We sell automation components from a catalogue to machine builders and small workshops. They need a compact guided pneumatic actuator to clamp, lift, push and stop workpieces where the load would bend a bare cylinder's rod.

1. Stroke 50 mm. Theoretical force at 6 bar: 754 N out, 686 N back.
2. Supply 1.5 to 10 bar, surroundings −5 to 60 °C. At 1.5 bar it must still move its full payload horizontally.
3. Payload 126 N, centred 50 mm in front of the tool face, anywhere in the stroke. Also 8 N m of torque about the stroke axis anywhere, and 1,260 N sideways through the middle of the guide at rest.
4. Speed 0.8 m/s with 1 kg, 0.3 m/s with full payload. It stops itself at both ends, absorbing 0.7 J including its own moving mass, without metal striking metal.
5. Retracted, at most 150 mm long, 135 mm wide and 60 mm high; at most 2.7 kg.
6. Tool face: four M6 threads on 50 × 30 mm, with seats for 9 mm centring sleeves.
7. Mounting: M6 cap screws from above or M8 from below, on 51 × 40 mm, with 12 mm sleeves below; or four M6 in the rear face on 90 × 42 mm, with 9 mm sleeves.
8. G1/8 air connections for each direction, on top and on the right side, so that hoses can leave either way.
9. Two of our 8 mm proximity switches, adjustable along the stroke. They need a T-slot with a 5.3 mm mouth, 5 mm deep, and respond to a magnetic field of 2.8 mT.
10. 5,000 a year at a factory cost of at most €110. We are a machining shop. Dedicated tooling may cost €20,000 in all, and one fitter assembles each unit at a bench.

## Design

## What the load does at full reach

The forces fix the cylinder. 754 N at 0.6 MPa needs 1257 mm², a 40 mm bore. 686 N back leaves 113 mm² for the rod, so it is 12 mm.

The hard case is the payload at full stroke. On a plain cylinder it would hang about 127 mm ahead of the rod's bush, with the piston only 14 mm behind it. The piston would press on the bore with 126 × 127 / 14 = 1.1 kN, and nothing would resist torque. The guide must therefore be separate from the cylinder.

## One block, three bores

| Choice | Taken | Alternative | Why it loses |
|---|---|---|---|
| Guide position | a rod on each side of the cylinder | guide under the cylinder | 45.5 mm circlip groove + 24 mm bushing = 69.5 mm before any wall; limit 60 |
| Guide bearing | ball bushings | plain sleeves | likely to stall at 1.5 bar, see below |
| Body | one aluminium extrusion | tube, end plates and guide blocks | more joints to align, more labour |
| Cap fixing | circlip | ring of screws | more holes and screws at each end, against the cost aim |
| End stop | rubber pad | adjustable air cushion | more seals and needle screws for only 0.7 J |

The housing is 120 × 54 × 101 mm. The guide axes stand 88 mm apart because the given bolt pattern falls between them and the cylinder. Each mounting hole leaves 2.1 mm to the cylinder and at least 3.1 mm to the guide bore. At 10 bar the hoop stress in that 2.1 mm wall is 1 × 20 / 2.1 = 9.5 MPa.

## Rolling guides

Each 16 mm rod runs in two compact 16 × 24 × 30 bushings with centres 43 mm apart. At full stroke the payload is 131 mm ahead of the front centres.

- Payload: 126 × 174 / 43 = 510 N on the front pair, 255 N each. The rear pair takes 384 N.
- Torque: 8 N m / 88 mm = 91 N per rod. At the tool face this gives 91 × 124 / 43 = 262 N on a front bushing.
- Together: 517 N, plus about 12 N for the slide's weight, makes 529 N against a dynamic rating of 890 N. Catalogues put the static rating of this size lower, at about 620 N. Centres only 33 mm apart would make the unit 10 mm shorter, but would put about 640 N on a front bushing, slightly above that rating.
- Side force: 1260 / 4 = 315 N each.

Plain sleeves in the same places, with a friction coefficient of 0.15, would drag with 0.15 × (510 + 384) = 134 N. At 1.5 bar the cylinder pulls with 172 N. The 38 N left is too little to count on for the seals and a sticky start.

The guide bores run straight through, without a fixed shoulder. A split ring, 13 mm long and sprung into a groove, is the stop for both bushings. At full stroke each rod still reaches 6 mm past its rear bushing, which makes it 135 mm long.

## Tying three rods together

A 12 mm yoke plate joins the rods. Its pockets locate the guide rods. The piston rod sits by its flats in a slot and can shift about 0.2 mm, so it follows the bore and not the guides.

An aluminium plate would save about 0.34 kg of moving mass. But 20 N m on an M8 screw clamps with about 12.5 kN, and the piston rod's end bears on 37 mm²: 340 MPa, above the yield of 6061. The plate is therefore C45 steel.

## A piston that the switches can see

A ring magnet lies between two steel discs, which lead its field outwards. An aluminium hub 0.2 mm thicker than the magnet carries the nut's 10 kN. Steel also suits the rod's shoulder, where that clamp presses at about 250 MPa. I estimate 6.5 to 8 mT in the slots, to be tested.

Two cup seals sit back to back, with an acetal guide ring between them that keeps steel off the bore.

## Stopping inside 2 mm

The slide weighs about 1.15 kg. With 1 kg at 0.8 m/s it carries 0.69 J; with the full payload at 0.3 m/s, 0.63 J.

Each cap holds a nitrile pad of 90 Shore A, 4 mm thick. I estimate 1 mm of squeeze and 4.4 kN with 10 bar behind the blow. The cap's spigot ends 2.1 mm below the pad's face and the yoke gap is 2 mm, so about 1 mm remains. Of the 4.4 kN, air pressure balances 1.26 kN; the other 3.1 kN pulls on the piston joint, which is clamped with 10 kN.

## Getting air past the guides

From each side port a 5.4 mm drilling passes over the guide bore, through the foot of the top port and into the cylinder. At 0.8 m/s the air moves at 1257 × 0.8 / 22.9 = 44 m/s. Plugs close the top ports; users can swap them to the side.

The front of the bore is relieved to 41 mm, so the piston seals pass the front drilling untouched during assembly. There is no cable; the switches bring their own.

## Pieces and processes

| Piece | Material | Process and what it asks |
|---|---|---|
| Housing | aluminium 6063-T6 | extruded, so switch slots run full length; bored, honed, anodised, to be laser-marked |
| Yoke plate | steel C45 | flat bar, milled from two sides, zinc plated |
| Guide rods | hardened, chromed shafting | cut off; thread and socket in the soft core |
| Piston rod | stainless steel 420 | turned, flats milled, shank ground |
| Piston discs | steel 11SMnPb30 | turned, all seats in one chucking |
| Hub | aluminium 6061-T6 | turned |
| Caps | aluminium 6061-T6 | turned from both ends, anodised |
| Guide ring, bushing spacers | acetal | moulded, gated opposite the split |
| Cushion pads | nitrile | pressed; one mould serves both ends |

Bushings, rod bush, seals, O-rings, magnet, circlips, nut, screws and plugs are catalogue items, which serves the cost aim. Dedicated tooling is one extrusion die, three small moulds and a stepped mandrel for the bushings.

## Assembly and service

1. Spring the spacers in and press each bushing from its own end.
2. Fit the rear cap and its circlip.
3. Build the piston on its rod and slide it in from the front.
4. Fit the front cap and circlip, then the guide rods.
5. Lay on the yoke. Hold each guide rod by its rear socket and tighten its screw; stroke the unit, then tighten the middle screw.
6. Screw in the plugs and test for leaks.

For new piston and rod seals, the yoke and front cap come off and the piston draws out forwards.

## Check against the brief

| Target | Verdict |
|---|---|
| 50 mm; 754 / 686 N | met, theoretical |
| Moves payload at 1.5 bar | to be tested: seal friction |
| −5 to 60 °C | to be tested |
| 10 bar | cylinder wall met, 9.5 MPa; circlip groove bears 4400 / 174 mm² = 25 MPa, but its thin web isn't shown to hold, see below; sealing to be tested |
| Payload, torque | met: at most about 530 N on a bushing, within its static rating of about 620 N and its dynamic rating of 890 N; life to be tested |
| Side force | bushings met, 315 N each; at full stroke it bends each rod's joint with the yoke by 630 N × 92.5 mm = 58 N m, but the 12.5 kN clamp lets one edge open from about 12.5 kN × 2.5 mm = 31 N m, though the joint tips only near 12.5 kN × 7.5 mm = 94 N m: to be tested; if it yields or loosens, it needs a deeper, closer pocket or a larger screw |
| Speed and 0.7 J | to be tested: pad squeeze and life |
| 150 × 135 × 60 mm | met: 145 × 120 × 54 mm |
| 2.7 kg | met: 2.47 kg calculated |
| Tool, mounting and air connections | met: M6 on 50 × 30 mm; M6 or M8 on 51 × 40 mm; rear M6 on 90 × 42 mm; 9 and 12 mm sleeve seats; two G1/8 on top, two on the right |
| Switches | slots met: two, 5.3 mm mouth, 5 mm deep; field to be tested |
| €110; €20,000 tooling | not costed: tooling, bought parts, machining and fitter's time must be priced for 5,000 a year before release |

Weak spots; for the first two, the buyer has yet to say whether the instructions and the marking named there will do:

- A raised load falls when air is lost. The instructions must tell users who lift with the unit to screw a pilot-operated check valve directly into the port of the chamber that carries the load, at their own cost, and to vent its trapped air before service.
- The gap behind the yoke closes with full pull and needs the machine's guard. A warning must forbid running it without one: laser-marked in the housing's anodising, at the left front of the top face (not in the model yet), and repeated in the instructions.
- The guide rods stand 30 mm out at the rear, so a plate bolted there needs clearance holes.
- With the pad squeezed, the rear piston seal's lip stops about 1 mm short of the air drilling. If the pad gives much more than estimated, it must be made stiffer.
- The circlip grooves leave only 1.5 mm under the switch slots. Bending and fatigue there, under repeated blows of 4.4 kN, must be calculated before release.

design.py (build123d, millimetres) builds the pieces and their assembly, and ends with product, the parts list, where each made piece names the folder of its shop programs. Its other words: bodies: what moves as one, the first standing still; joins: how the copies of a body hold; joints: a tree, each at 0 in the pose drawn; stops: copies that meet at the end of a range; order: each copy with the way it comes from, and how far; show: about six seconds of the product at work; stands: false if it is held, hung or bolted down; mounted: what a wall, door or bench holds; carries: the load of its use; yearly: how many are made in a year; spec: the ratings, loads, sizes and flows of such a product; drives: what moves each axis; tools: tool points with their payload.

FILE: design.py
"""Guided pneumatic cylinder: 40 mm bore, 50 mm stroke, recirculating ball guide.

x runs across the width and z up from the underside; y runs from the housing's front face to the rear.
"""
import math

from build123d import *


# Axis
BORE, STROKE = 40, 50
PISTON_Z = 25
GUIDE_X = 44
GUIDE_Z = 24
LENGTH = 145  # retracted, from the tool face to the ends of the guide rods

# Edges and threads
EDGE = 0.3  # broken edges and small lead-ins
LEAD_IN = 0.5
MOUTH = 0.2  # on seats, counterbores, ports and the housing's ends
SEAL_RAMP = 30  # degrees, wherever a seal is pushed into a bore or onto the piston rod
RAMP = math.tan(math.radians(SEAL_RAMP))
M6, M6_PITCH, M6_CORE = 6, 1, 5
M8, M8_PITCH, M8_CORE, M8_CLEAR = 8, 1.25, 6.8, 8.4
G18, G18_PITCH, G18_CORE = 9.728, 0.907, 8.8  # G1/8, ISO 228
DRILL_POINT = 140

# Housing: the extruded section
WIDTH, HEIGHT, HOUSING_L = 120, 54, 101
CORNER = 1.5
SLOT_X, SLOT_MOUTH, SLOT_DEPTH = 6.7, 5.3, 5  # T-slots for 8 mm cylinder switches
SLOT_W, SLOT_LIP = 6.5, 1.8
SLOT_R = 0.4
GUIDE_VOID_D = 22  # as extruded
GUIDE_WAY_D, GUIDE_WAY = 24.5, 25  # from the rear: the rear bushing slides freely up to its own seat

# Housing: fixing holes
MOUNT_X, MOUNT_Y = 25.5, (29, 69)
MOUNT_SINK_D = 11  # for ISO 4762 M6 from above
MOUNT_SINK = 6.5
MOUNT_THREAD = 18  # M8 from below
FOOT_SEAT_D, FOOT_SEAT = 12, 2.6  # H7, for 12 mm centring sleeves
SEAT_D, SEAT = 9, 2.1  # H7, for the 9 mm centring sleeves that the user lays in
REAR_X, REAR_Z = 45, (6, 48)  # M6 in the rear face
REAR_THREAD, REAR_DRILL = 12, 15

# Housing: air ports
PORT_X, PORT_Y = 34, (18, 88)
TOP_THREAD, TOP_DRILL = 11, 13
SIDE_Y, SIDE_Z = (14.5, 87.5), 41  # clear of the caps' shoulders, and beyond the travel of the piston seals with the pads squeezed
SIDE_THREAD, SIDE_DRILL = 9.5, 11  # deep enough for the plugs when the top ports are used
AIR_D, AIR_DEPTH = 5.4, 52  # from each side port, over the guide bore into the cylinder

# Yoke plate
YOKE_W, YOKE_H, YOKE_T = 118, 52, 12
YOKE_GAP = 2  # it closes with the full pull: the machine's guard keeps fingers out
TOOL_X, TOOL_Z = 25, (10, 40)  # M6 for the user's tool
HEAD_SINK_D, HEAD_SINK = 15, 6.3
HEAD_RELIEF = 0.4  # clears the fillet under the screw's head
GUIDE_POCKET_D, GUIDE_POCKET = 16.1, 2  # in its back, for the guide rods
KEY_L, KEY_W, KEY = 18, 10.4, 3  # this slot holds the piston rod by its flats, and lets it settle in line with the bore

# Yoke screw, ISO 14580 M8 x 16, with an ISO 10664 socket of size 45
HEAD_D, HEAD_H, HEAD_R = 13, 6, 0.8
SCREW_L = 16
LOBE_D, LOBE_ROOT_D, LOBE_R = 7.93, 5.64, 0.75
SOCKET, SOCKET_CONE, SOCKET_R = 2.8, 1, 0.15

# Rods
GUIDE_D = 16  # h6 shafting
ROD_D, ROD_PLAY = 12, 0.03  # f7
ROD_TAP, ROD_DRILL = 16, 20  # M8 in the front end of each rod
HOLD, HOLD_DRILL_D, HOLD_DRILL = 3.5, 5.5, 4  # a socket for the screws' key in the guide rod's rear end holds it against turning
ROD_RAMP = 0.8
FLATS_AF = 10  # on the piston rod's front end, as long as the yoke's slot is deep
PISTON_BORE, SHOULDER_R = 9, 0.2  # H7 on the rod's seat: discs and O-rings clear the thread
STUD_D, STUD_PITCH, STUD_L, STUD_CHAMFER = M8, 1, 8.5, 0.7  # M8 x 1, 6g
STUD_RELIEF_D, STUD_RELIEF, STUD_RELIEF_R = 6.6, 2.2, 1.5  # fully rounded

# Ball bushings, compact series 16 x 24 x 30 (ISO 10285)
BUSHING_D, BUSHING_L, BUSHING_R, BUSHING_PLAY = 24, 30, 0.5, 0.04
BUSHING_GRIP = 0.04  # the drawn shell is oversize until it is pressed in
BUSHING_Y, BUSHING_PITCH = 2, 43  # the pitch keeps the front bushings within their static rating
BALL_D, BALL_ROWS, BALLS_IN_ROW = 2.8, 5, 6  # the returning rows, in the shell's slots
WIPER_D, WIPER_T = 21, 2
SHELL_RIM_D, SHELL_RIM = 19, 0.5  # rolled in over the wiper
SPACER_D, SPACER_BORE, SPACER_SPLIT = 25, 19, 4  # sprung into a groove, it is the shoulder of both bushings
SPACER_PLAY = 0.2  # in its groove, across and along

# Piston
PISTON_Y = 68.5  # its front face when retracted
DISC_D, DISC_RIM, LAND = 39.4, 1.5, 1  # the rim meets the pad, the land backs the seal
CUP_ROOT_D, CUP_GROOVE, CUP_H = 32, 3.5, 3.25  # cup seal 40 x 32
STEP_D, STEP = 35.9, 1  # carries the guide ring
DISC_POCKET_D = 11.4  # for the O-ring 9 x 1.5
HUB_D, HUB_L = 25.8, 2.7  # takes the nut's load off the magnet
# Between the steel discs the magnet gives 6.5 to 8 mT in the slots and side lobes under 1.5 mT; a switch turns on at 2.4 to 2.8 mT.
MAGNET_D, MAGNET_BORE, MAGNET_T = 34, 26, 2.5  # plastic-bonded, 0.65 T
BAND_D, BAND_BORE, BAND_W, BAND_SPLIT = 39.8, 36, 4.5, 1.2  # guide ring
BAND_FLAT = 0.5  # opposite the split: it keeps the gate's vestige off the bore
LIP_PRESS = 0.3  # the lips that hold air stand this far into their counterfaces
CORD, CORD_GROOVE = 1.5, 2  # all O-rings

# Piston nut, M8 x 1 (ISO 8673, with the sizes of ISO 4032)
NUT_AF, NUT_H, NUT_CHAMFER = 13, 6.8, 0.8

# Caps and their seats
CAP_SEAT_D, CAP_D = 42, 41.9
FRONT_CAP_L, REAR_CAP_L = 11, 10  # from the housing's ends to the shoulders
CAP_RING_D, CAP_GROOVE_D, CAP_LAND = 39, 39.6, 0.9  # O-ring 39 x 1.5
CAP_NOSE = 0.2  # lead-in, on the radius
CAP_BOSS_D = 26
REAR_CAP_SINK = 0.5  # its boss stays under the rear mounting face, also when the air holds the cap against its circlip
RELIEF_D, RELIEF_Y = 41, 17.5  # the piston seals pass the front air drilling untouched
PAD_SEAT_D = 36
NECK_D, NECK, BARB_D, BARB = 18, 1.1, 19, 0.8  # the pad snaps over this spigot, which ends 2.1 under its face
NUT_ROOM_D, NUT_ROOM = 16, 9  # in the rear cap
ROD_WAY_D = 12.5
BUSH_D, BUSH_L, BUSH_JOINT = 14, 6, 0.2  # ISO 3547 wrapped bush 12 x 14 x 6
BUSH_GRIP = 0.05  # it is oversize until it is pressed in
SEAL_D, SEAL_H, SEAL_BODY = 20, 8.5, 6  # rod seal with wiper
SEAL_Y, SEAL_GROOVE = 3.6, 6.1  # its closed groove in the front cap
COLLAR_D, COLLAR = 16, 2  # the groove's outer wall backs the seal's heel all round against the air

# Circlip DIN 472 43 x 1.75
CLIP_BORE_D = 43  # wider than the cap O-ring, which passes the groove untouched and meets a ramp behind it
CLIP_T, CLIP_LUG, CLIP_B, CLIP_HOLE, CLIP_GAP = 1.75, 5.9, 4.2, 2.5, 7.1
CLIP_GROOVE_D, CLIP_GROOVE, CLIP_EDGE = 45.5, 1.85, 3.8

# Cushion pad, 90 Shore A: the rated impact with 10 bar behind it squeezes it by 1 mm, with 4.4 kN
PAD_D, PAD_T, PAD_PLAY = 35, 4, 0.2
VENTS, VENT_W, VENT = 4, 3, 0.8

# Port plug DIN 906 R1/8; its thread tapers 1:16 and is drawn straight
PLUG_AF = 5
PLUG_L, PLUG_SOCKET = 8, 4

# Places that follow from the sizes
YOKE_Y = -YOKE_GAP - YOKE_T
YOKE_Z = HEIGHT / 2
GUIDE_Y = -YOKE_GAP - GUIDE_POCKET
ROD_Y = -YOKE_GAP - KEY
GUIDE_L = LENGTH - YOKE_T + GUIDE_POCKET
DISC_T = DISC_RIM + CUP_GROOVE + LAND + STEP
PISTON_L = 2 * DISC_T + HUB_L
PISTON_END = PISTON_Y + PISTON_L
ROD_SHOULDER = PISTON_Y - ROD_Y
ROD_L = ROD_SHOULDER + PISTON_L + STUD_L
FRONT_SHOULDER = FRONT_CAP_L
REAR_SHOULDER = HOUSING_L - REAR_CAP_L
FRONT_PAD_SEAT = PISTON_Y - STROKE - PAD_T - FRONT_SHOULDER
REAR_PAD_SEAT = REAR_SHOULDER - PAD_T - PISTON_END
CAP_BOSS = CLIP_EDGE + CLIP_GROOVE
SPIGOT = NECK + BARB
BUSH_Y = SEAL_Y + SEAL_GROOVE
BORE_Y = RELIEF_Y + (RELIEF_D - BORE) / 2 / RAMP  # the honed bore begins 2.5 before the front seal's lip at full stroke
SPACER_L = BUSHING_PITCH - BUSHING_L
SPACER_Y = BUSHING_Y + BUSHING_L
BUSHING_SEAT = BUSHING_Y + BUSHING_PITCH + BUSHING_L
GUIDES = [(side * GUIDE_X, GUIDE_Z) for side in (-1, 1)]
ROD_AXES = [GUIDES[0], (0, PISTON_Z), GUIDES[1]]
TOOL_HOLES = [(side * TOOL_X, z) for side in (-1, 1) for z in TOOL_Z]
MOUNT_HOLES = [(side * MOUNT_X, y) for side in (-1, 1) for y in MOUNT_Y]
REAR_HOLES = [(side * REAR_X, z) for side in (-1, 1) for z in REAR_Z]

# Turns that point a piece's z along the product's axes
FORWARD, REARWARD, DOWNWARD, RIGHTWARD = (90, 0, 0), (-90, 0, 0), (180, 0, 0), (0, 90, 0)
UP = (Align.CENTER, Align.CENTER, Align.MIN)
DOWN = (Align.CENTER, Align.CENTER, Align.MAX)


def point_length(d):
    """How far a drill's point runs ahead of its full diameter."""
    return d / 2 / math.tan(math.radians(DRILL_POINT / 2))


def rim(part, d, z):
    """The circular edge of diameter d at height z."""
    return part.edges().filter_by(GeomType.CIRCLE).filter_by(lambda e: abs(2 * e.radius - d) < 1e-3 and abs(e.arc_center.Z - z) < 1e-3)


def hole_tool(*steps, pointed=False):
    """A stepped hole down from z = 0. Each step: diameter, depth from the face, chamfer at its mouth."""
    outline, top = [(0, 0)], 0
    for d, depth, mouth in steps:
        outline += [(d / 2 + mouth, -top), (d / 2, -top - mouth)] if mouth else [(d / 2, -top)]
        outline.append((d / 2, -depth))
        top = depth
    outline.append((0, -top - pointed * point_length(steps[-1][0])))
    with BuildPart(mode=Mode.PRIVATE) as tool:
        with BuildSketch(Plane.XZ):
            Polygon(*outline, align=None)
        revolve(axis=Axis.Z)
    return tool.part


def annulus(d, bore, z=0):
    with BuildSketch(Plane.XY.offset(z), mode=Mode.PRIVATE) as flat:
        Circle(d / 2)
        Circle(bore / 2, mode=Mode.SUBTRACT)
    return flat.sketch


def housing_outline():
    """The extrusion's outline in x and z."""
    with BuildSketch(mode=Mode.PRIVATE) as outline:
        Rectangle(WIDTH, HEIGHT, align=(Align.CENTER, Align.MIN))
        chamfer(outline.vertices(), CORNER)
    return outline.sketch


def sensor_slots():
    """Both T-slots, each running out into the air above the top face."""
    on_floor = (Align.CENTER, Align.MIN)
    with BuildSketch(mode=Mode.PRIVATE) as slots:
        with Locations(*[(side * SLOT_X, HEIGHT - SLOT_DEPTH) for side in (-1, 1)]):
            Rectangle(SLOT_W, SLOT_DEPTH - SLOT_LIP, align=on_floor)
            Rectangle(SLOT_MOUTH, SLOT_DEPTH, align=on_floor)
        with Locations((0, HEIGHT)):
            Rectangle(WIDTH, SLOT_DEPTH, align=on_floor)
        corners = slots.vertices().filter_by(lambda v: abs(v.X) < SLOT_X + SLOT_W).group_by(Axis.Y)
        fillet(corners[0] + corners[-1], SLOT_R)
    return slots.sketch


def make_housing():
    with BuildPart() as housing:
        with BuildSketch(Plane.XZ):
            add(housing_outline())
        extrude(amount=-HOUSING_L)
        chamfer(housing.edges().group_by(Axis.Y)[0] + housing.edges().group_by(Axis.Y)[-1], MOUTH)
        with BuildSketch(Plane.XZ):
            add(sensor_slots())
            with Locations(*GUIDES):
                Circle(GUIDE_VOID_D / 2)
        extrude(amount=-HOUSING_L, mode=Mode.SUBTRACT)

        # Cylinder: at each end a circlip groove, a ramp and a cap seat; at the front the relief that leads the piston in
        with BuildSketch(Plane.XY.offset(PISTON_Z)):
            mouth, seat = CLIP_BORE_D / 2, CAP_SEAT_D / 2
            entry = [(0, 0), (mouth + EDGE, 0), (mouth, EDGE / RAMP), (mouth, CAP_BOSS), (seat, CAP_BOSS + (mouth - seat) / RAMP)]
            Polygon(*entry, (seat, FRONT_SHOULDER), (RELIEF_D / 2, FRONT_SHOULDER), (RELIEF_D / 2, RELIEF_Y), (BORE / 2, BORE_Y),
                    (BORE / 2, REAR_SHOULDER), (seat, REAR_SHOULDER), *[(r, HOUSING_L - y) for r, y in reversed(entry)], align=None)
            with Locations((0, CLIP_EDGE), (0, HOUSING_L - CAP_BOSS)):
                Rectangle(CLIP_GROOVE_D / 2, CLIP_GROOVE, align=(Align.MIN, Align.MIN))
        revolve(axis=Axis((0, 0, PISTON_Z), (0, 1, 0)), mode=Mode.SUBTRACT)

        # Guide bores: each ball bushing has its own seat, K7 once anodised, with a lead-in from its own end
        for x, z in GUIDES:
            with BuildSketch(Plane.XY.shift_origin((x, 0, 0)).offset(z)):
                seat, way, way_end = BUSHING_D / 2, GUIDE_WAY_D / 2, HOUSING_L - GUIDE_WAY
                Polygon((0, 0), (seat + LEAD_IN, 0), (seat, LEAD_IN), (seat, way_end - (way - seat) / RAMP), (way, way_end),
                        (way, HOUSING_L - EDGE), (way + EDGE, HOUSING_L), (0, HOUSING_L), align=None)
                with Locations((0, SPACER_Y + SPACER_L / 2)):
                    Rectangle((SPACER_D + SPACER_PLAY) / 2, SPACER_L + SPACER_PLAY, align=(Align.MIN, Align.CENTER))
            revolve(axis=Axis((x, 0, z), (0, 1, 0)), mode=Mode.SUBTRACT)

        # Fixing holes: M6 screws pass from above, M8 screws hold from below, M6 from the rear
        with Locations(*[(x, y, HEIGHT) for x, y in MOUNT_HOLES]):
            add(hole_tool((MOUNT_SINK_D, MOUNT_SINK, MOUTH), (M8_CORE, HEIGHT, 0)), mode=Mode.SUBTRACT)
        with Locations(*[Location((x, y, 0), DOWNWARD) for x, y in MOUNT_HOLES]):
            add(hole_tool((FOOT_SEAT_D, FOOT_SEAT, MOUTH), (M8, MOUNT_THREAD, 0)), mode=Mode.SUBTRACT)
        with Locations(*[Location((x, HOUSING_L, z), REARWARD) for x, z in REAR_HOLES]):
            add(hole_tool((SEAT_D, SEAT, MOUTH), (M6, REAR_THREAD, 0), (M6_CORE, REAR_DRILL, 0), pointed=True), mode=Mode.SUBTRACT)

        # Air: each chamber has a top port and a side port on one cross drilling
        with Locations(*[(PORT_X, y, HEIGHT) for y in PORT_Y]):
            add(hole_tool((G18, TOP_THREAD, MOUTH), (G18_CORE, TOP_DRILL, 0), pointed=True), mode=Mode.SUBTRACT)
        with Locations(*[Location((WIDTH / 2, y, SIDE_Z), RIGHTWARD) for y in SIDE_Y]):
            add(hole_tool((G18, SIDE_THREAD, MOUTH), (G18_CORE, SIDE_DRILL, 0), pointed=True), mode=Mode.SUBTRACT)
            add(hole_tool((AIR_D, AIR_DEPTH, 0), pointed=True), mode=Mode.SUBTRACT)
    return housing.part


def on_yoke(places):
    """The product's x and z as x and y on the yoke plate, whose origin is the middle of its tool face."""
    return [(x, z - YOKE_Z) for x, z in places]


def make_yoke_plate():
    with BuildPart() as yoke:
        with BuildSketch() as outline:
            Rectangle(YOKE_W, YOKE_H)
            chamfer(outline.vertices(), CORNER)
        extrude(amount=-YOKE_T)
        chamfer(yoke.edges().group_by(Axis.Z)[0] + yoke.edges().group_by(Axis.Z)[-1], EDGE)
        with Locations(*on_yoke(ROD_AXES)):
            add(hole_tool((HEAD_SINK_D, HEAD_SINK, 0), (M8_CLEAR, YOKE_T, HEAD_RELIEF)), mode=Mode.SUBTRACT)
        with Locations(*on_yoke(TOOL_HOLES)):
            add(hole_tool((SEAT_D, SEAT, MOUTH), (M6, YOKE_T, 0)), mode=Mode.SUBTRACT)
        with Locations(*[Location((x, y, -YOKE_T), DOWNWARD) for x, y in on_yoke(GUIDES)]):
            add(hole_tool((GUIDE_POCKET_D, GUIDE_POCKET, EDGE)), mode=Mode.SUBTRACT)
        with BuildSketch(Plane.XY.offset(-YOKE_T)):
            with Locations((0, PISTON_Z - YOKE_Z)):
                SlotOverall(KEY_L, KEY_W)
        extrude(amount=KEY, mode=Mode.SUBTRACT)
        chamfer(yoke.edges().group_by(Axis.Z)[0].filter_by(lambda e: math.hypot(e.center().X, e.center().Y) < KEY_L), EDGE)
    return yoke.part


def rod_thread():
    """The M8 hole in the front end of a rod."""
    return hole_tool((M8, ROD_TAP, MOUTH), (M8_CORE, ROD_DRILL, 0), pointed=True)


def flute_radius():
    """Of the arcs between the lobes of the size 45 socket."""
    half, centre, root = math.radians(30), LOBE_D / 2 - LOBE_R, LOBE_ROOT_D / 2
    return (root ** 2 + centre ** 2 - 2 * root * centre * math.cos(half) - LOBE_R ** 2) / (2 * (LOBE_R - root + centre * math.cos(half)))


def six_lobes():
    """The outline of that socket, with one lobe pointing along y."""
    root = LOBE_ROOT_D / 2
    lobe, flute = Vector(0, LOBE_D / 2 - LOBE_R), Vector(0, root + flute_radius()).rotate(Axis.Z, 30)
    left = lobe + (flute - lobe).normalized() * LOBE_R
    right = Vector(-left.X, left.Y)
    with BuildSketch(mode=Mode.PRIVATE) as socket:
        with BuildLine():
            for turn in range(0, 360, 60):
                ThreePointArc(*[p.rotate(Axis.Z, turn) for p in (right, Vector(0, LOBE_D / 2), left)])
                ThreePointArc(left.rotate(Axis.Z, turn), Vector(0, root).rotate(Axis.Z, turn + 30), right.rotate(Axis.Z, turn + 60))
        make_face()
    return socket.sketch


def make_guide_rod():
    with BuildPart() as rod:
        Cylinder(GUIDE_D / 2, GUIDE_L, align=UP)
        chamfer(rim(rod, GUIDE_D, 0), LEAD_IN)
        chamfer(rim(rod, GUIDE_D, GUIDE_L), 2 * LEAD_IN)
        with Locations(Rotation(*DOWNWARD)):
            add(rod_thread(), mode=Mode.SUBTRACT)
        with Locations((0, 0, GUIDE_L)):
            add(hole_tool((HOLD_DRILL_D, HOLD_DRILL, LEAD_IN), pointed=True), mode=Mode.SUBTRACT)
        with BuildSketch(Plane.XY.offset(GUIDE_L)):
            add(six_lobes())
        extrude(amount=-HOLD, mode=Mode.SUBTRACT)
    return rod.part


def make_piston_rod():
    shank, seat, thread_start = ROD_D - ROD_PLAY, PISTON_BORE - ROD_PLAY, ROD_L - STUD_L
    with BuildPart() as rod:
        with BuildSketch(Plane.XZ) as half:
            ramp_start = thread_start - STUD_RELIEF  # leads the O-rings and discs onto the piston's seat
            Polygon((0, 0), (shank / 2 - ROD_RAMP * RAMP, 0), (shank / 2, ROD_RAMP), (shank / 2, ROD_SHOULDER), (seat / 2, ROD_SHOULDER),
                    (seat / 2, ramp_start - (seat - STUD_D) / 2 / RAMP), (STUD_D / 2, ramp_start), (STUD_D / 2, ROD_L - STUD_CHAMFER),
                    (STUD_D / 2 - STUD_CHAMFER, ROD_L), (0, ROD_L), align=None)
            fillet(half.vertices().sort_by_distance((seat / 2, ROD_SHOULDER))[0], SHOULDER_R)
            with Locations((STUD_RELIEF_D / 2 + STUD_RELIEF_R, thread_start - STUD_RELIEF / 2)):
                Circle(STUD_RELIEF_R, mode=Mode.SUBTRACT)
        revolve(axis=Axis.Z)
        with BuildSketch(Plane.YZ):  # the flats run out in a ramp for the rod seal
            Polygon((FLATS_AF / 2, 0), (ROD_D, 0), (ROD_D, KEY + (ROD_D - FLATS_AF / 2) / RAMP), (FLATS_AF / 2, KEY), align=None)
            mirror(about=Plane.YZ)
        extrude(amount=ROD_D / 2, both=True, mode=Mode.SUBTRACT)
        with Locations(Rotation(*DOWNWARD)):
            add(rod_thread(), mode=Mode.SUBTRACT)
    return rod.part


def make_piston_disc():
    """One of two steel discs: it carries a cup seal and leads the magnet's field out to the sensor slots."""
    with BuildPart() as disc:
        Cylinder(DISC_D / 2, DISC_T - STEP, align=UP)
        Cylinder(STEP_D / 2, DISC_T, align=UP)
        extrude(annulus(DISC_D, CUP_ROOT_D, DISC_RIM), amount=CUP_GROOVE, mode=Mode.SUBTRACT)
        with Locations((0, 0, DISC_T)):
            add(hole_tool((DISC_POCKET_D, CORD_GROOVE, LEAD_IN), (PISTON_BORE, DISC_T, 0)), mode=Mode.SUBTRACT)
        chamfer(rim(disc, DISC_D, 0) + rim(disc, DISC_D, DISC_T - STEP) + rim(disc, STEP_D, DISC_T) + rim(disc, PISTON_BORE, 0), EDGE)
    return disc.part


def make_piston_hub():
    with BuildPart() as hub:
        extrude(annulus(HUB_D, PISTON_BORE), amount=HUB_L)
        chamfer(hub.edges().filter_by(GeomType.CIRCLE), EDGE)
    return hub.part


def make_guide_ring():
    with BuildPart() as ring:
        extrude(annulus(BAND_D, BAND_BORE), amount=BAND_W)
        with Locations((0, -BAND_D / 2)):
            Box(BAND_SPLIT, BAND_D / 2, BAND_W, align=UP, mode=Mode.SUBTRACT)
        with Locations((0, BAND_D / 2)):
            Box(BAND_D, 2 * BAND_FLAT, BAND_W, align=UP, mode=Mode.SUBTRACT)
    return ring.part


def cap_blank(length, pad_seat, sink=0):
    """What both caps share. z = 0 bears on the housing's shoulder, and +z points into the chamber; the boss ends sink under the housing's face."""
    with BuildPart(mode=Mode.PRIVATE) as cap:
        Cylinder(CAP_D / 2, length - CAP_BOSS, align=DOWN)
        chamfer(rim(cap, CAP_D, 0), LEAD_IN, CAP_NOSE, reference=cap.faces().filter_by(GeomType.CYLINDER)[0])
        extrude(annulus(CAP_D, CAP_GROOVE_D, -CAP_LAND), amount=-CORD_GROOVE, mode=Mode.SUBTRACT)
        Cylinder(CAP_BOSS_D / 2, length - sink, align=DOWN)
        Cylinder(PAD_SEAT_D / 2, pad_seat, align=UP)
        Cylinder(NECK_D / 2, pad_seat + SPIGOT, align=UP)
        with Locations((0, 0, pad_seat + NECK)):
            Cylinder(BARB_D / 2, BARB, align=UP)
        chamfer(rim(cap, CAP_BOSS_D, sink - length) + rim(cap, BARB_D, pad_seat + SPIGOT), LEAD_IN)
    return cap.part


def make_front_cap():
    with BuildPart() as cap:
        add(cap_blank(FRONT_CAP_L, FRONT_PAD_SEAT))
        with Locations(Location((0, 0, -FRONT_CAP_L), DOWNWARD)):
            add(hole_tool((SEAL_D, SEAL_Y - COLLAR, LEAD_IN), (COLLAR_D, SEAL_Y, LEAD_IN), (SEAL_D, BUSH_Y, 0), (BUSH_D, BUSH_Y + BUSH_L, EDGE),
                          (ROD_WAY_D, FRONT_CAP_L + FRONT_PAD_SEAT + SPIGOT, 0)), mode=Mode.SUBTRACT)
    return cap.part


def make_rear_cap():
    with BuildPart() as cap:
        add(cap_blank(REAR_CAP_L, REAR_PAD_SEAT, REAR_CAP_SINK))
        with Locations((0, 0, REAR_PAD_SEAT + SPIGOT)):
            add(hole_tool((NUT_ROOM_D, NUT_ROOM, EDGE)), mode=Mode.SUBTRACT)
    return cap.part


def make_cushion_pad():
    with BuildPart() as pad:
        extrude(annulus(PAD_D, NECK_D), amount=PAD_T)
        with Locations((0, 0, NECK)):
            Cylinder((BARB_D + PAD_PLAY) / 2, PAD_T, align=UP, mode=Mode.SUBTRACT)
        chamfer(rim(pad, PAD_D, PAD_T), LEAD_IN)
        with BuildSketch(Plane.XY.offset(PAD_T)):  # vents: air reaches the whole piston while it rests here
            with PolarLocations(PAD_D / 2, VENTS, start_angle=45):
                Rectangle(PAD_D / 2, VENT_W)
        extrude(amount=-VENT, mode=Mode.SUBTRACT)
    return pad.part


def make_bushing_spacer():
    with BuildPart() as spacer:
        extrude(annulus(SPACER_D, SPACER_BORE), amount=SPACER_L)
        chamfer(rim(spacer, SPACER_D, SPACER_L), EDGE)
        with Locations((0, -SPACER_D / 2)):
            Box(SPACER_SPLIT, SPACER_D / 2, SPACER_L, align=UP, mode=Mode.SUBTRACT)
    return spacer.part


# Bought parts

def make_yoke_screw():
    with BuildPart(mode=Mode.PRIVATE) as punch:
        with BuildSketch(Plane.XZ):
            Polygon((0, HEAD_H), (LOBE_D, HEAD_H), (LOBE_D, HEAD_H - SOCKET + SOCKET_CONE), (0, HEAD_H - SOCKET - SOCKET_CONE), align=None)
        revolve(axis=Axis.Z)
        extrude(six_lobes(), amount=HEAD_H, mode=Mode.INTERSECT)
    with BuildPart() as screw:
        Cylinder(HEAD_D / 2, HEAD_H, align=UP)
        fillet(rim(screw, HEAD_D, HEAD_H), HEAD_R)
        Cylinder(M8 / 2, SCREW_L, align=DOWN)
        chamfer(rim(screw, M8, -SCREW_L), M8_PITCH / 2)
        add(punch.part, mode=Mode.SUBTRACT)
        fillet(screw.faces().sort_by(Axis.Z)[-1].inner_wires()[0].edges(), SOCKET_R)
    return screw.part


def make_ball_bushing():
    """The wiper sits in the end at z = 0."""
    row, shell = BALLS_IN_ROW * (BALL_D + 0.2), BUSHING_D + BUSHING_GRIP
    with BuildPart() as bushing:
        extrude(annulus(shell, GUIDE_D + BUSHING_PLAY), amount=BUSHING_L)  # shell, cage and loaded balls as one sleeve
        fillet(rim(bushing, shell, 0) + rim(bushing, shell, BUSHING_L), BUSHING_R)
        Cylinder(SHELL_RIM_D / 2, SHELL_RIM, align=UP, mode=Mode.SUBTRACT)
        with Locations((0, 0, SHELL_RIM)):
            Cylinder(WIPER_D / 2, WIPER_T, align=UP, mode=Mode.SUBTRACT)
        chamfer(rim(bushing, GUIDE_D + BUSHING_PLAY, BUSHING_L), LEAD_IN)
        for k in range(BALL_ROWS):
            floor = Plane.YZ.rotated((0, 0, k * 360 / BALL_ROWS)).offset(BUSHING_D / 2 - 0.7 * BALL_D)
            with BuildSketch(floor):
                with Locations((0, BUSHING_L / 2)):
                    SlotOverall(row + 0.4, BALL_D + 0.4, rotation=90)
            extrude(amount=BALL_D, mode=Mode.SUBTRACT)
            with Locations(floor * Pos(0, BUSHING_L / 2, 0.1 * BALL_D)):
                with GridLocations(0, row / BALLS_IN_ROW, 1, BALLS_IN_ROW):
                    Sphere(BALL_D / 2)
    return bushing.part


def make_guide_wiper():
    lip, heel = GUIDE_D / 2, WIPER_D / 2
    with BuildPart() as wiper:
        with BuildSketch(Plane.XZ):
            Polygon((heel, 0), (heel, WIPER_T), (lip + 0.8, WIPER_T), (lip, 0.3), (lip, 0), (lip + 0.4, 0), (lip + 1.1, 0.8), (lip + 1.3, 0), align=None)
        revolve(axis=Axis.Z)
    return wiper.part


def make_piston_seal():
    """The heel lies on z = 0, and the lips open toward +z."""
    inner, outer = CUP_ROOT_D / 2, BORE / 2
    middle = (inner + outer) / 2
    with BuildPart() as seal:
        with BuildSketch(Plane.XZ):
            Polygon((inner + 0.1, 0), (outer - 0.4, 0), (outer - 0.3, 1.2), (outer + LIP_PRESS, CUP_H - 0.6), (outer - 0.4, CUP_H), (middle + 0.4, 1.5),
                    (middle - 0.4, 1.5), (inner + 0.6, CUP_H), (inner - LIP_PRESS, CUP_H - 0.6), (inner + 0.1, 1.2), align=None)
        revolve(axis=Axis.Z)
    return seal.part


def make_rod_seal():
    """The pressure lips stand on z = 0, and the wiper points to +z. Its heel bears on the front cap's collar."""
    inner, outer, heel = ROD_D / 2, SEAL_D / 2, SEAL_BODY
    middle = (inner + outer) / 2
    with BuildPart() as seal:
        with BuildSketch(Plane.XZ):
            Polygon((outer - 0.6, 0), (outer + LIP_PRESS, 0.6), (outer, 2.5), (outer, heel), (middle - 0.3, heel), (inner + 0.5, SEAL_H), (inner - LIP_PRESS / 2, SEAL_H),
                    (inner + 0.5, heel), (inner + 0.5, 3), (inner - LIP_PRESS, 1), (inner + 0.5, 0.3), (middle - 0.4, 2.5), (middle + 0.4, 2.5), align=None)
        revolve(axis=Axis.Z)
    return seal.part


def make_rod_bush():
    with BuildPart() as bush:
        extrude(annulus(BUSH_D + BUSH_GRIP, ROD_D), amount=BUSH_L)
        chamfer(bush.edges().filter_by(GeomType.CIRCLE), MOUTH)
        with Locations((0, -BUSH_D / 2)):
            Box(BUSH_JOINT, BUSH_D / 2, BUSH_L, align=UP, mode=Mode.SUBTRACT)
    return bush.part


def make_o_ring(bore):
    with BuildPart() as ring:
        Torus((bore + CORD) / 2, CORD / 2)
    return ring.part


def make_ring_magnet():
    with BuildPart() as magnet:
        extrude(annulus(MAGNET_D, MAGNET_BORE), amount=MAGNET_T)
        chamfer(magnet.edges().filter_by(GeomType.CIRCLE), MOUTH)
    return magnet.part


def make_piston_nut():
    corner = NUT_AF / 2 / math.cos(math.radians(30))
    with BuildPart() as nut:
        Cylinder(corner, NUT_H, align=UP)
        chamfer(nut.edges().filter_by(GeomType.CIRCLE), NUT_CHAMFER)
        with BuildSketch():
            RegularPolygon(corner, 6)
            Circle(STUD_D / 2, mode=Mode.SUBTRACT)
        extrude(amount=NUT_H, mode=Mode.INTERSECT)
    return nut.part


def make_circlip():
    outer = CLIP_GROOVE_D / 2
    reach, across = outer - CLIP_LUG + CLIP_HOLE, CLIP_GAP / 2 + CLIP_HOLE
    turn = math.asin(across / reach)
    with BuildPart() as clip:
        with BuildSketch() as flat:
            Circle(outer + CLIP_B)
            with Locations((0, -0.2 * CLIP_B)):
                Circle(outer - 0.8 * CLIP_B, mode=Mode.SUBTRACT)  # the ring thins toward its lugs
            with Locations(Rotation(0, 0, math.degrees(turn))):
                with Locations((-CLIP_GAP / 4, -outer)):
                    Rectangle(2 * CLIP_HOLE + CLIP_GAP / 2, 2 * CLIP_LUG)
            mirror(about=Plane.YZ)
            Circle(outer, mode=Mode.INTERSECT)
            Rectangle(CLIP_GAP, 2 * outer, align=(Align.CENTER, Align.MAX), mode=Mode.SUBTRACT)
            fillet(flat.vertices(), 0.2 * CLIP_B)
            with Locations(*[(side * across, -reach * math.cos(turn)) for side in (-1, 1)]):
                Circle(CLIP_HOLE / 2, mode=Mode.SUBTRACT)  # for the pliers
        extrude(amount=CLIP_T)
    return clip.part


def make_port_plug():
    with BuildPart() as plug:
        Cylinder(G18 / 2, PLUG_L, align=DOWN)
        chamfer(plug.edges().filter_by(GeomType.CIRCLE), LEAD_IN)
        with BuildSketch():
            RegularPolygon(PLUG_AF / 2, 6, major_radius=False, rotation=30)
        extrude(amount=-PLUG_SOCKET, mode=Mode.SUBTRACT)
    return plug.part


def on_axis(y, way):
    """A place on the piston's axis."""
    return Location((0, y, PISTON_Z), way)


def on_guides(y, way):
    """The same place on both guide axes."""
    return [Location((x, y, z), way) for x, z in GUIDES]


if __name__ == "__main__":
    guide_rod, screw, bushing, wiper, spacer = make_guide_rod(), make_yoke_screw(), make_ball_bushing(), make_guide_wiper(), make_bushing_spacer()
    disc, cup, pad, circlip, plug = make_piston_disc(), make_piston_seal(), make_cushion_pad(), make_circlip(), make_port_plug()
    cap_ring, piston_ring = make_o_ring(CAP_RING_D), make_o_ring(PISTON_BORE)
    bushing_places = on_guides(BUSHING_Y, REARWARD) + on_guides(BUSHING_SEAT, FORWARD)
    cap_places = [on_axis(FRONT_SHOULDER, REARWARD), on_axis(REAR_SHOULDER, FORWARD)]
    disc_places = [on_axis(PISTON_Y, REARWARD), on_axis(PISTON_END, FORWARD)]
    assembly = Compound(children=[
        Location((0, 0, 0)) * make_housing(),  # Housing-1
        *[place * bushing for place in bushing_places],  # Ball bushing
        *[place * Pos(0, 0, SHELL_RIM) * wiper for place in bushing_places],  # Guide wiper
        *[place * spacer for place in on_guides(SPACER_Y, REARWARD)],  # Bushing spacer
        cap_places[0] * make_front_cap(),  # Front cap-1
        cap_places[1] * make_rear_cap(),  # Rear cap-1
        *[place * Pos(0, 0, -CAP_LAND - CORD_GROOVE / 2) * cap_ring for place in cap_places],  # Cap O-ring
        *[place * Pos(0, 0, seat) * pad for place, seat in zip(cap_places, (FRONT_PAD_SEAT, REAR_PAD_SEAT))],  # Cushion pad
        on_axis(CAP_BOSS, FORWARD) * circlip,  # Circlip-1
        on_axis(HOUSING_L - CAP_BOSS, REARWARD) * Rot(0, 0, 180) * circlip,  # Circlip-2
        on_axis(BUSH_Y, REARWARD) * Rot(0, 0, 90) * make_rod_bush(),  # Rod bush-1
        on_axis(SEAL_Y + SEAL_BODY, FORWARD) * make_rod_seal(),  # Rod seal-1
        *[Location((PORT_X, y, HEIGHT)) * plug for y in PORT_Y],  # Port plug
        Location((0, YOKE_Y, YOKE_Z), FORWARD) * make_yoke_plate(),  # Yoke plate-1
        *[Location((x, YOKE_Y + HEAD_SINK, z), FORWARD) * screw for x, z in ROD_AXES],  # Yoke screw
        *[place * guide_rod for place in on_guides(GUIDE_Y, REARWARD)],  # Guide rod
        on_axis(ROD_Y, REARWARD) * make_piston_rod(),  # Piston rod-1
        *[place * disc for place in disc_places],  # Piston disc
        *[place * Location((0, 0, DISC_RIM + CUP_GROOVE), DOWNWARD) * cup for place in disc_places],  # Piston seal
        *[place * Pos(0, 0, DISC_T - CORD_GROOVE / 2) * piston_ring for place in disc_places],  # Piston O-ring
        on_axis(PISTON_Y + DISC_T, REARWARD) * make_piston_hub(),  # Piston hub-1
        on_axis(PISTON_Y + DISC_T, REARWARD) * make_ring_magnet(),  # Ring magnet-1
        on_axis(PISTON_Y + (PISTON_L - BAND_W) / 2, REARWARD) * make_guide_ring(),  # Guide ring-1
        on_axis(PISTON_END, REARWARD) * make_piston_nut(),  # Piston nut-1
    ])


def copies(name, count):
    return [f"{name}-{k + 1}" for k in range(count)]


def thread(male, d, pitch, start, end):
    return {"male": male, "d": d, "pitch": pitch, "from": [0, 0, start], "to": [0, 0, end]}


def put(names, way, travel):
    return {"put": names, "from": way, "travel": travel}


FRONT, REAR, ABOVE = [0, -1, 0], [0, 1, 0], [0, 0, 1]
WORKING_BAR, HIGHEST_BAR = 6, 10
PUSH_AREA = math.pi / 4 * BORE ** 2
PULL_AREA = PUSH_AREA - math.pi / 4 * ROD_D ** 2
PAYLOAD_N, PAYLOAD_ARM = 126, 50
# Slide and load may bring 0.7 J to either end: 1 kg at the full 0.8 m/s, or the full payload at 0.3 m/s, set by the exhaust throttles.
IMPACT_J = 0.7
BLOW_N = 4400  # the pad's force under that impact at 10 bar
SIDE_FORCE_N, GUIDE_CENTRE_Y = 1260, (BUSHING_Y + BUSHING_SEAT) / 2
BUSHING_NAME = "linear ball bush KH1630-P 16 x 24 x 30, drawn shell, wiper at one end, 890 N"

product = {
    "name": "Guided pneumatic cylinder 40 x 50 with ball guide",
    "yearly": 5000,
    "pieces": {
        "Housing": {"folder": "housing", "material": "aluminium 6063-T6", "finish": "anodised aluminium"},
        "Yoke plate": {"folder": "yoke_plate", "material": "steel C45", "finish": "matt silver zinc"},
        "Guide rod": {"folder": "guide_rod", "material": "hardened shaft steel", "finish": "chrome"},
        "Piston rod": {"folder": "piston_rod", "material": "stainless steel 420", "finish": "stainless steel"},
        "Piston disc": {"folder": "piston_disc", "material": "free-cutting steel 11SMnPb30", "finish": "zinc steel"},
        "Piston hub": {"folder": "piston_hub", "material": "aluminium 6061-T6", "finish": "aluminium"},
        "Guide ring": {"folder": "guide_ring", "material": "acetal (POM)", "finish": "white plastic"},
        "Front cap": {"folder": "front_cap", "material": "aluminium 6061-T6", "finish": "anodised aluminium"},
        "Rear cap": {"folder": "rear_cap", "material": "aluminium 6061-T6", "finish": "anodised aluminium"},
        "Cushion pad": {"folder": "cushion_pad", "material": "rubber NBR", "finish": "black rubber"},
        "Bushing spacer": {"folder": "bushing_spacer", "material": "acetal (POM)", "finish": "white plastic"},
        "Yoke screw": {"bought": "hexalobular socket cheese head screw ISO 14580 M8x16, 8.8, T45, precoated with threadlocker", "material": "bolt steel 23MnB4",
                       "finish": "bright silver zinc", "grams": 11.5, "threads": [thread(True, M8, M8_PITCH, 0, -SCREW_L)]},
        "Ball bushing": {"bought": BUSHING_NAME, "material": "bearing steel", "finish": "steel", "grams": 27},
        "Guide wiper": {"bought": BUSHING_NAME, "material": "rubber NBR", "finish": "orange rubber", "grams": 0.3},
        "Rod bush": {"bought": "wrapped composite bush 12 x 14 x 6", "material": "mild steel strip with sintered bronze and PTFE lining", "finish": "tin-plated steel", "grams": 1.85},
        "Rod seal": {"bought": "pneumatic rod lip seal with wiper 12 x 20 x 8.5, NBR 80 Shore A, 16 bar", "material": "rubber NBR", "finish": "black rubber", "grams": 1.2},
        "Piston seal": {"bought": "pneumatic piston lip seal 40 x 32 x 3.25, NBR u-cup, 16 bar", "material": "rubber NBR", "finish": "black rubber", "grams": 1.3},
        "Cap O-ring": {"bought": "ORING 39x1.5", "material": "rubber NBR"},
        "Piston O-ring": {"bought": "ORING 9x1.5", "material": "rubber NBR"},
        "Ring magnet": {"bought": "ring magnet 34 x 26 x 2.5, magnetised along, plastic-bonded neodymium, 0.65 T", "material": "bonded neodymium", "finish": "dark grey paint", "grams": 5.6},
        "Piston nut": {"bought": "ISO4032 M8x1", "finish": "zinc steel"},
        "Circlip": {"bought": "bore circlip DIN 472 43 x 1.75, groove 45.5 x 1.85", "material": "spring steel", "finish": "blackened spring steel", "grams": 5.6},
        "Port plug": {"bought": "taper screw plug DIN906 R1/8, steel, hexagon socket 5, precoated with sealant", "material": "mild steel S235", "finish": "dark grey steel", "grams": 3.6,
                      "threads": [{**thread(True, G18, G18_PITCH, 0, -PLUG_L), "taper": "1:16"}]},
    },
    "bodies": {
        "housing": ["Housing-1"],
        "slide": ["Yoke plate-1", *copies("Yoke screw", 3), *copies("Guide rod", 2), "Piston rod-1", *copies("Piston disc", 2), *copies("Piston seal", 2),
                  *copies("Piston O-ring", 2), "Piston hub-1", "Ring magnet-1", "Guide ring-1", "Piston nut-1"],
    },
    "joins": [
        *[[name, "Housing-1", "press"] for name in copies("Ball bushing", 4)],
        *[[name, "Housing-1", "snap"] for name in copies("Circlip", 2) + copies("Bushing spacer", 2)],
        ["Rod bush-1", "Front cap-1", "press"],
        ["Cushion pad-1", "Front cap-1", "snap"],
        ["Cushion pad-2", "Rear cap-1", "snap"],
        ["Ring magnet-1", "Piston disc-1", "magnet"],
    ],
    "joints": [{"name": "stroke", "type": "slide", "on": "housing", "moves": "slide", "at": [0, 0, PISTON_Z], "axis": FRONT, "range": [0, STROKE]}],
    "stops": [{"joint": "stroke", "at": 0, "between": ["Piston disc-2", "Cushion pad-2"]},
              {"joint": "stroke", "at": STROKE, "between": ["Piston disc-1", "Cushion pad-1"]}],
    # Supply: compressed air of 1.5 to 10 bar from the machine's 5/2 valve. The rear side port extends, the front one retracts.
    # The unit has no electrics of its own; the user's 24 V switches read the piston's magnet from the T-slots.
    # Rated and peak are the push at 6 and 10 bar; the pull is 9 % less, for the rod's area
    # Top speed and full payload exclude each other, by the 0.7 J that the pads are rated for.
    "drives": [{"joint": "stroke", "by": ["Housing-1", "Piston disc-2"], "rated": round(PUSH_AREA * WORKING_BAR / 10), "peak": round(PUSH_AREA * HIGHEST_BAR / 10),
                "speed": 800, "brake": False}],
    "tools": [{"on": "Yoke plate-1", "at": [0, YOKE_Y, PISTON_Z], "payload_kg": round(PAYLOAD_N / 9.81, 1)}],
    "order": [
        {"put": ["Housing-1"]},
        put(copies("Bushing spacer", 2), FRONT, 50),
        # Each bushing is pressed from its own end, with a stepped mandrel, up to the spacer.
        put(["Ball bushing-1", "Guide wiper-1"], FRONT, 70),
        put(["Ball bushing-2", "Guide wiper-2"], FRONT, 70),
        put(["Ball bushing-3", "Guide wiper-3"], REAR, 80),
        put(["Ball bushing-4", "Guide wiper-4"], REAR, 80),
        # Bore, seals and ball tracks are greased.
        {"group": "rear end", "steps": [{"put": ["Rear cap-1"]}, put(["Cap O-ring-2"], FRONT, 12), put(["Cushion pad-2"], FRONT, 10)]},
        put(["@rear end"], REAR, 20),
        put(["Circlip-2"], REAR, 40),
        {"group": "front disc", "steps": [{"put": ["Piston disc-1"]}, put(["Piston seal-1"], FRONT, 10)]},
        {"group": "rear disc", "steps": [{"put": ["Piston disc-2"]}, put(["Piston seal-2"], REAR, 10)]},
        # The O-rings go loose over the thread, and are squeezed only on the plain seat.
        # The rod is held by its shank in a soft collet while the nut, class 8, is tightened with threadlocker to 16 N m, which clamps with 10 kN.
        {"group": "piston", "steps": [{"put": ["Piston rod-1"]}, put(["@front disc"], REAR, 28), put(["Piston O-ring-1"], REAR, 24), put(["Piston hub-1"], REAR, 22),
                                      put(["Ring magnet-1"], REAR, 22), put(["Guide ring-1"], REAR, 22), put(["Piston O-ring-2"], REAR, 20),
                                      put(["@rear disc"], REAR, 18), put(["Piston nut-1"], REAR, 12)]},
        put(["@piston"], FRONT, 100),
        # The rod seal is folded through the collar and opens in its groove.
        {"group": "front end", "steps": [{"put": ["Front cap-1"]}, put(["Rod bush-1"], FRONT, 22), put(["Rod seal-1"], FRONT, 12),
                                         put(["Cap O-ring-1"], REAR, 12), put(["Cushion pad-1"], REAR, 10)]},
        put(["@front end"], FRONT, 140),
        put(["Circlip-1"], FRONT, 160),
        put(copies("Guide rod", 2), FRONT, 170),
        put(["Yoke plate-1"], FRONT, 200),
        # A key in its rear socket holds and backs each guide rod for 20 N m.
        put(["Yoke screw-1", "Yoke screw-3"], FRONT, 230),
        # After a stroke by hand the middle screw takes 20 N m too; the yoke's slot holds the piston rod.
        put(["Yoke screw-2"], FRONT, 230),
        put(copies("Port plug", 2), ABOVE, 15),
    ],
    "show": [{"move": {"stroke": STROKE}, "seconds": 1.5}, {"move": {"stroke": STROKE}, "seconds": 0.6}, {"move": {"stroke": 0}, "seconds": 1.5},
             {"move": {"stroke": 0}, "seconds": 0.6}, {"move": {"stroke": STROKE}, "seconds": 0.9}, {"move": {"stroke": 0}, "seconds": 0.9}],
    "carries": [{"on": ["Yoke plate-1"], "newtons": PAYLOAD_N}],
    "stands": False,
    "mounted": ["Housing-1"],
    "spec": {
        "size": [WIDTH, LENGTH, HEIGHT],
        "grams": 2475,
        "impact_joules": IMPACT_J,
        "mates": [["Housing-1", "G1/8"], ["Housing-1", "M8"], ["Yoke plate-1", "M6"]],
        "work": [{"drive": "stroke", "by": "fluid", "out": "stroke", "travel": STROKE, "newtons": round(PULL_AREA * WORKING_BAR / 10), "rated": round(PUSH_AREA * WORKING_BAR / 10)}],
        # The side force is the guide's static rating, taken at the guide's centre.
        "loads": [{"in": "Housing-1", "bar": HIGHEST_BAR},
                  {"on": "Yoke plate-1", "newtons": PAYLOAD_N, "way": [0, 0, -1], "at": [0, YOKE_Y - PAYLOAD_ARM, PISTON_Z]},
                  {"on": "Yoke plate-1", "newtons": BLOW_N, "way": FRONT, "at": [0, YOKE_Y, PISTON_Z]},
                  {"on": "Yoke plate-1", "newtons": SIDE_FORCE_N, "way": [1, 0, 0], "at": [0, GUIDE_CENTRE_Y, GUIDE_Z]}],
        "flows": [{"of": "air", "bar": HIGHEST_BAR, "in": [WIDTH / 2 - 2, y, SIDE_Z], "out": [WIDTH / 2 - AIR_DEPTH + AIR_D / 2, y, SIDE_Z], "bore": 4} for y in SIDE_Y],
    },
}
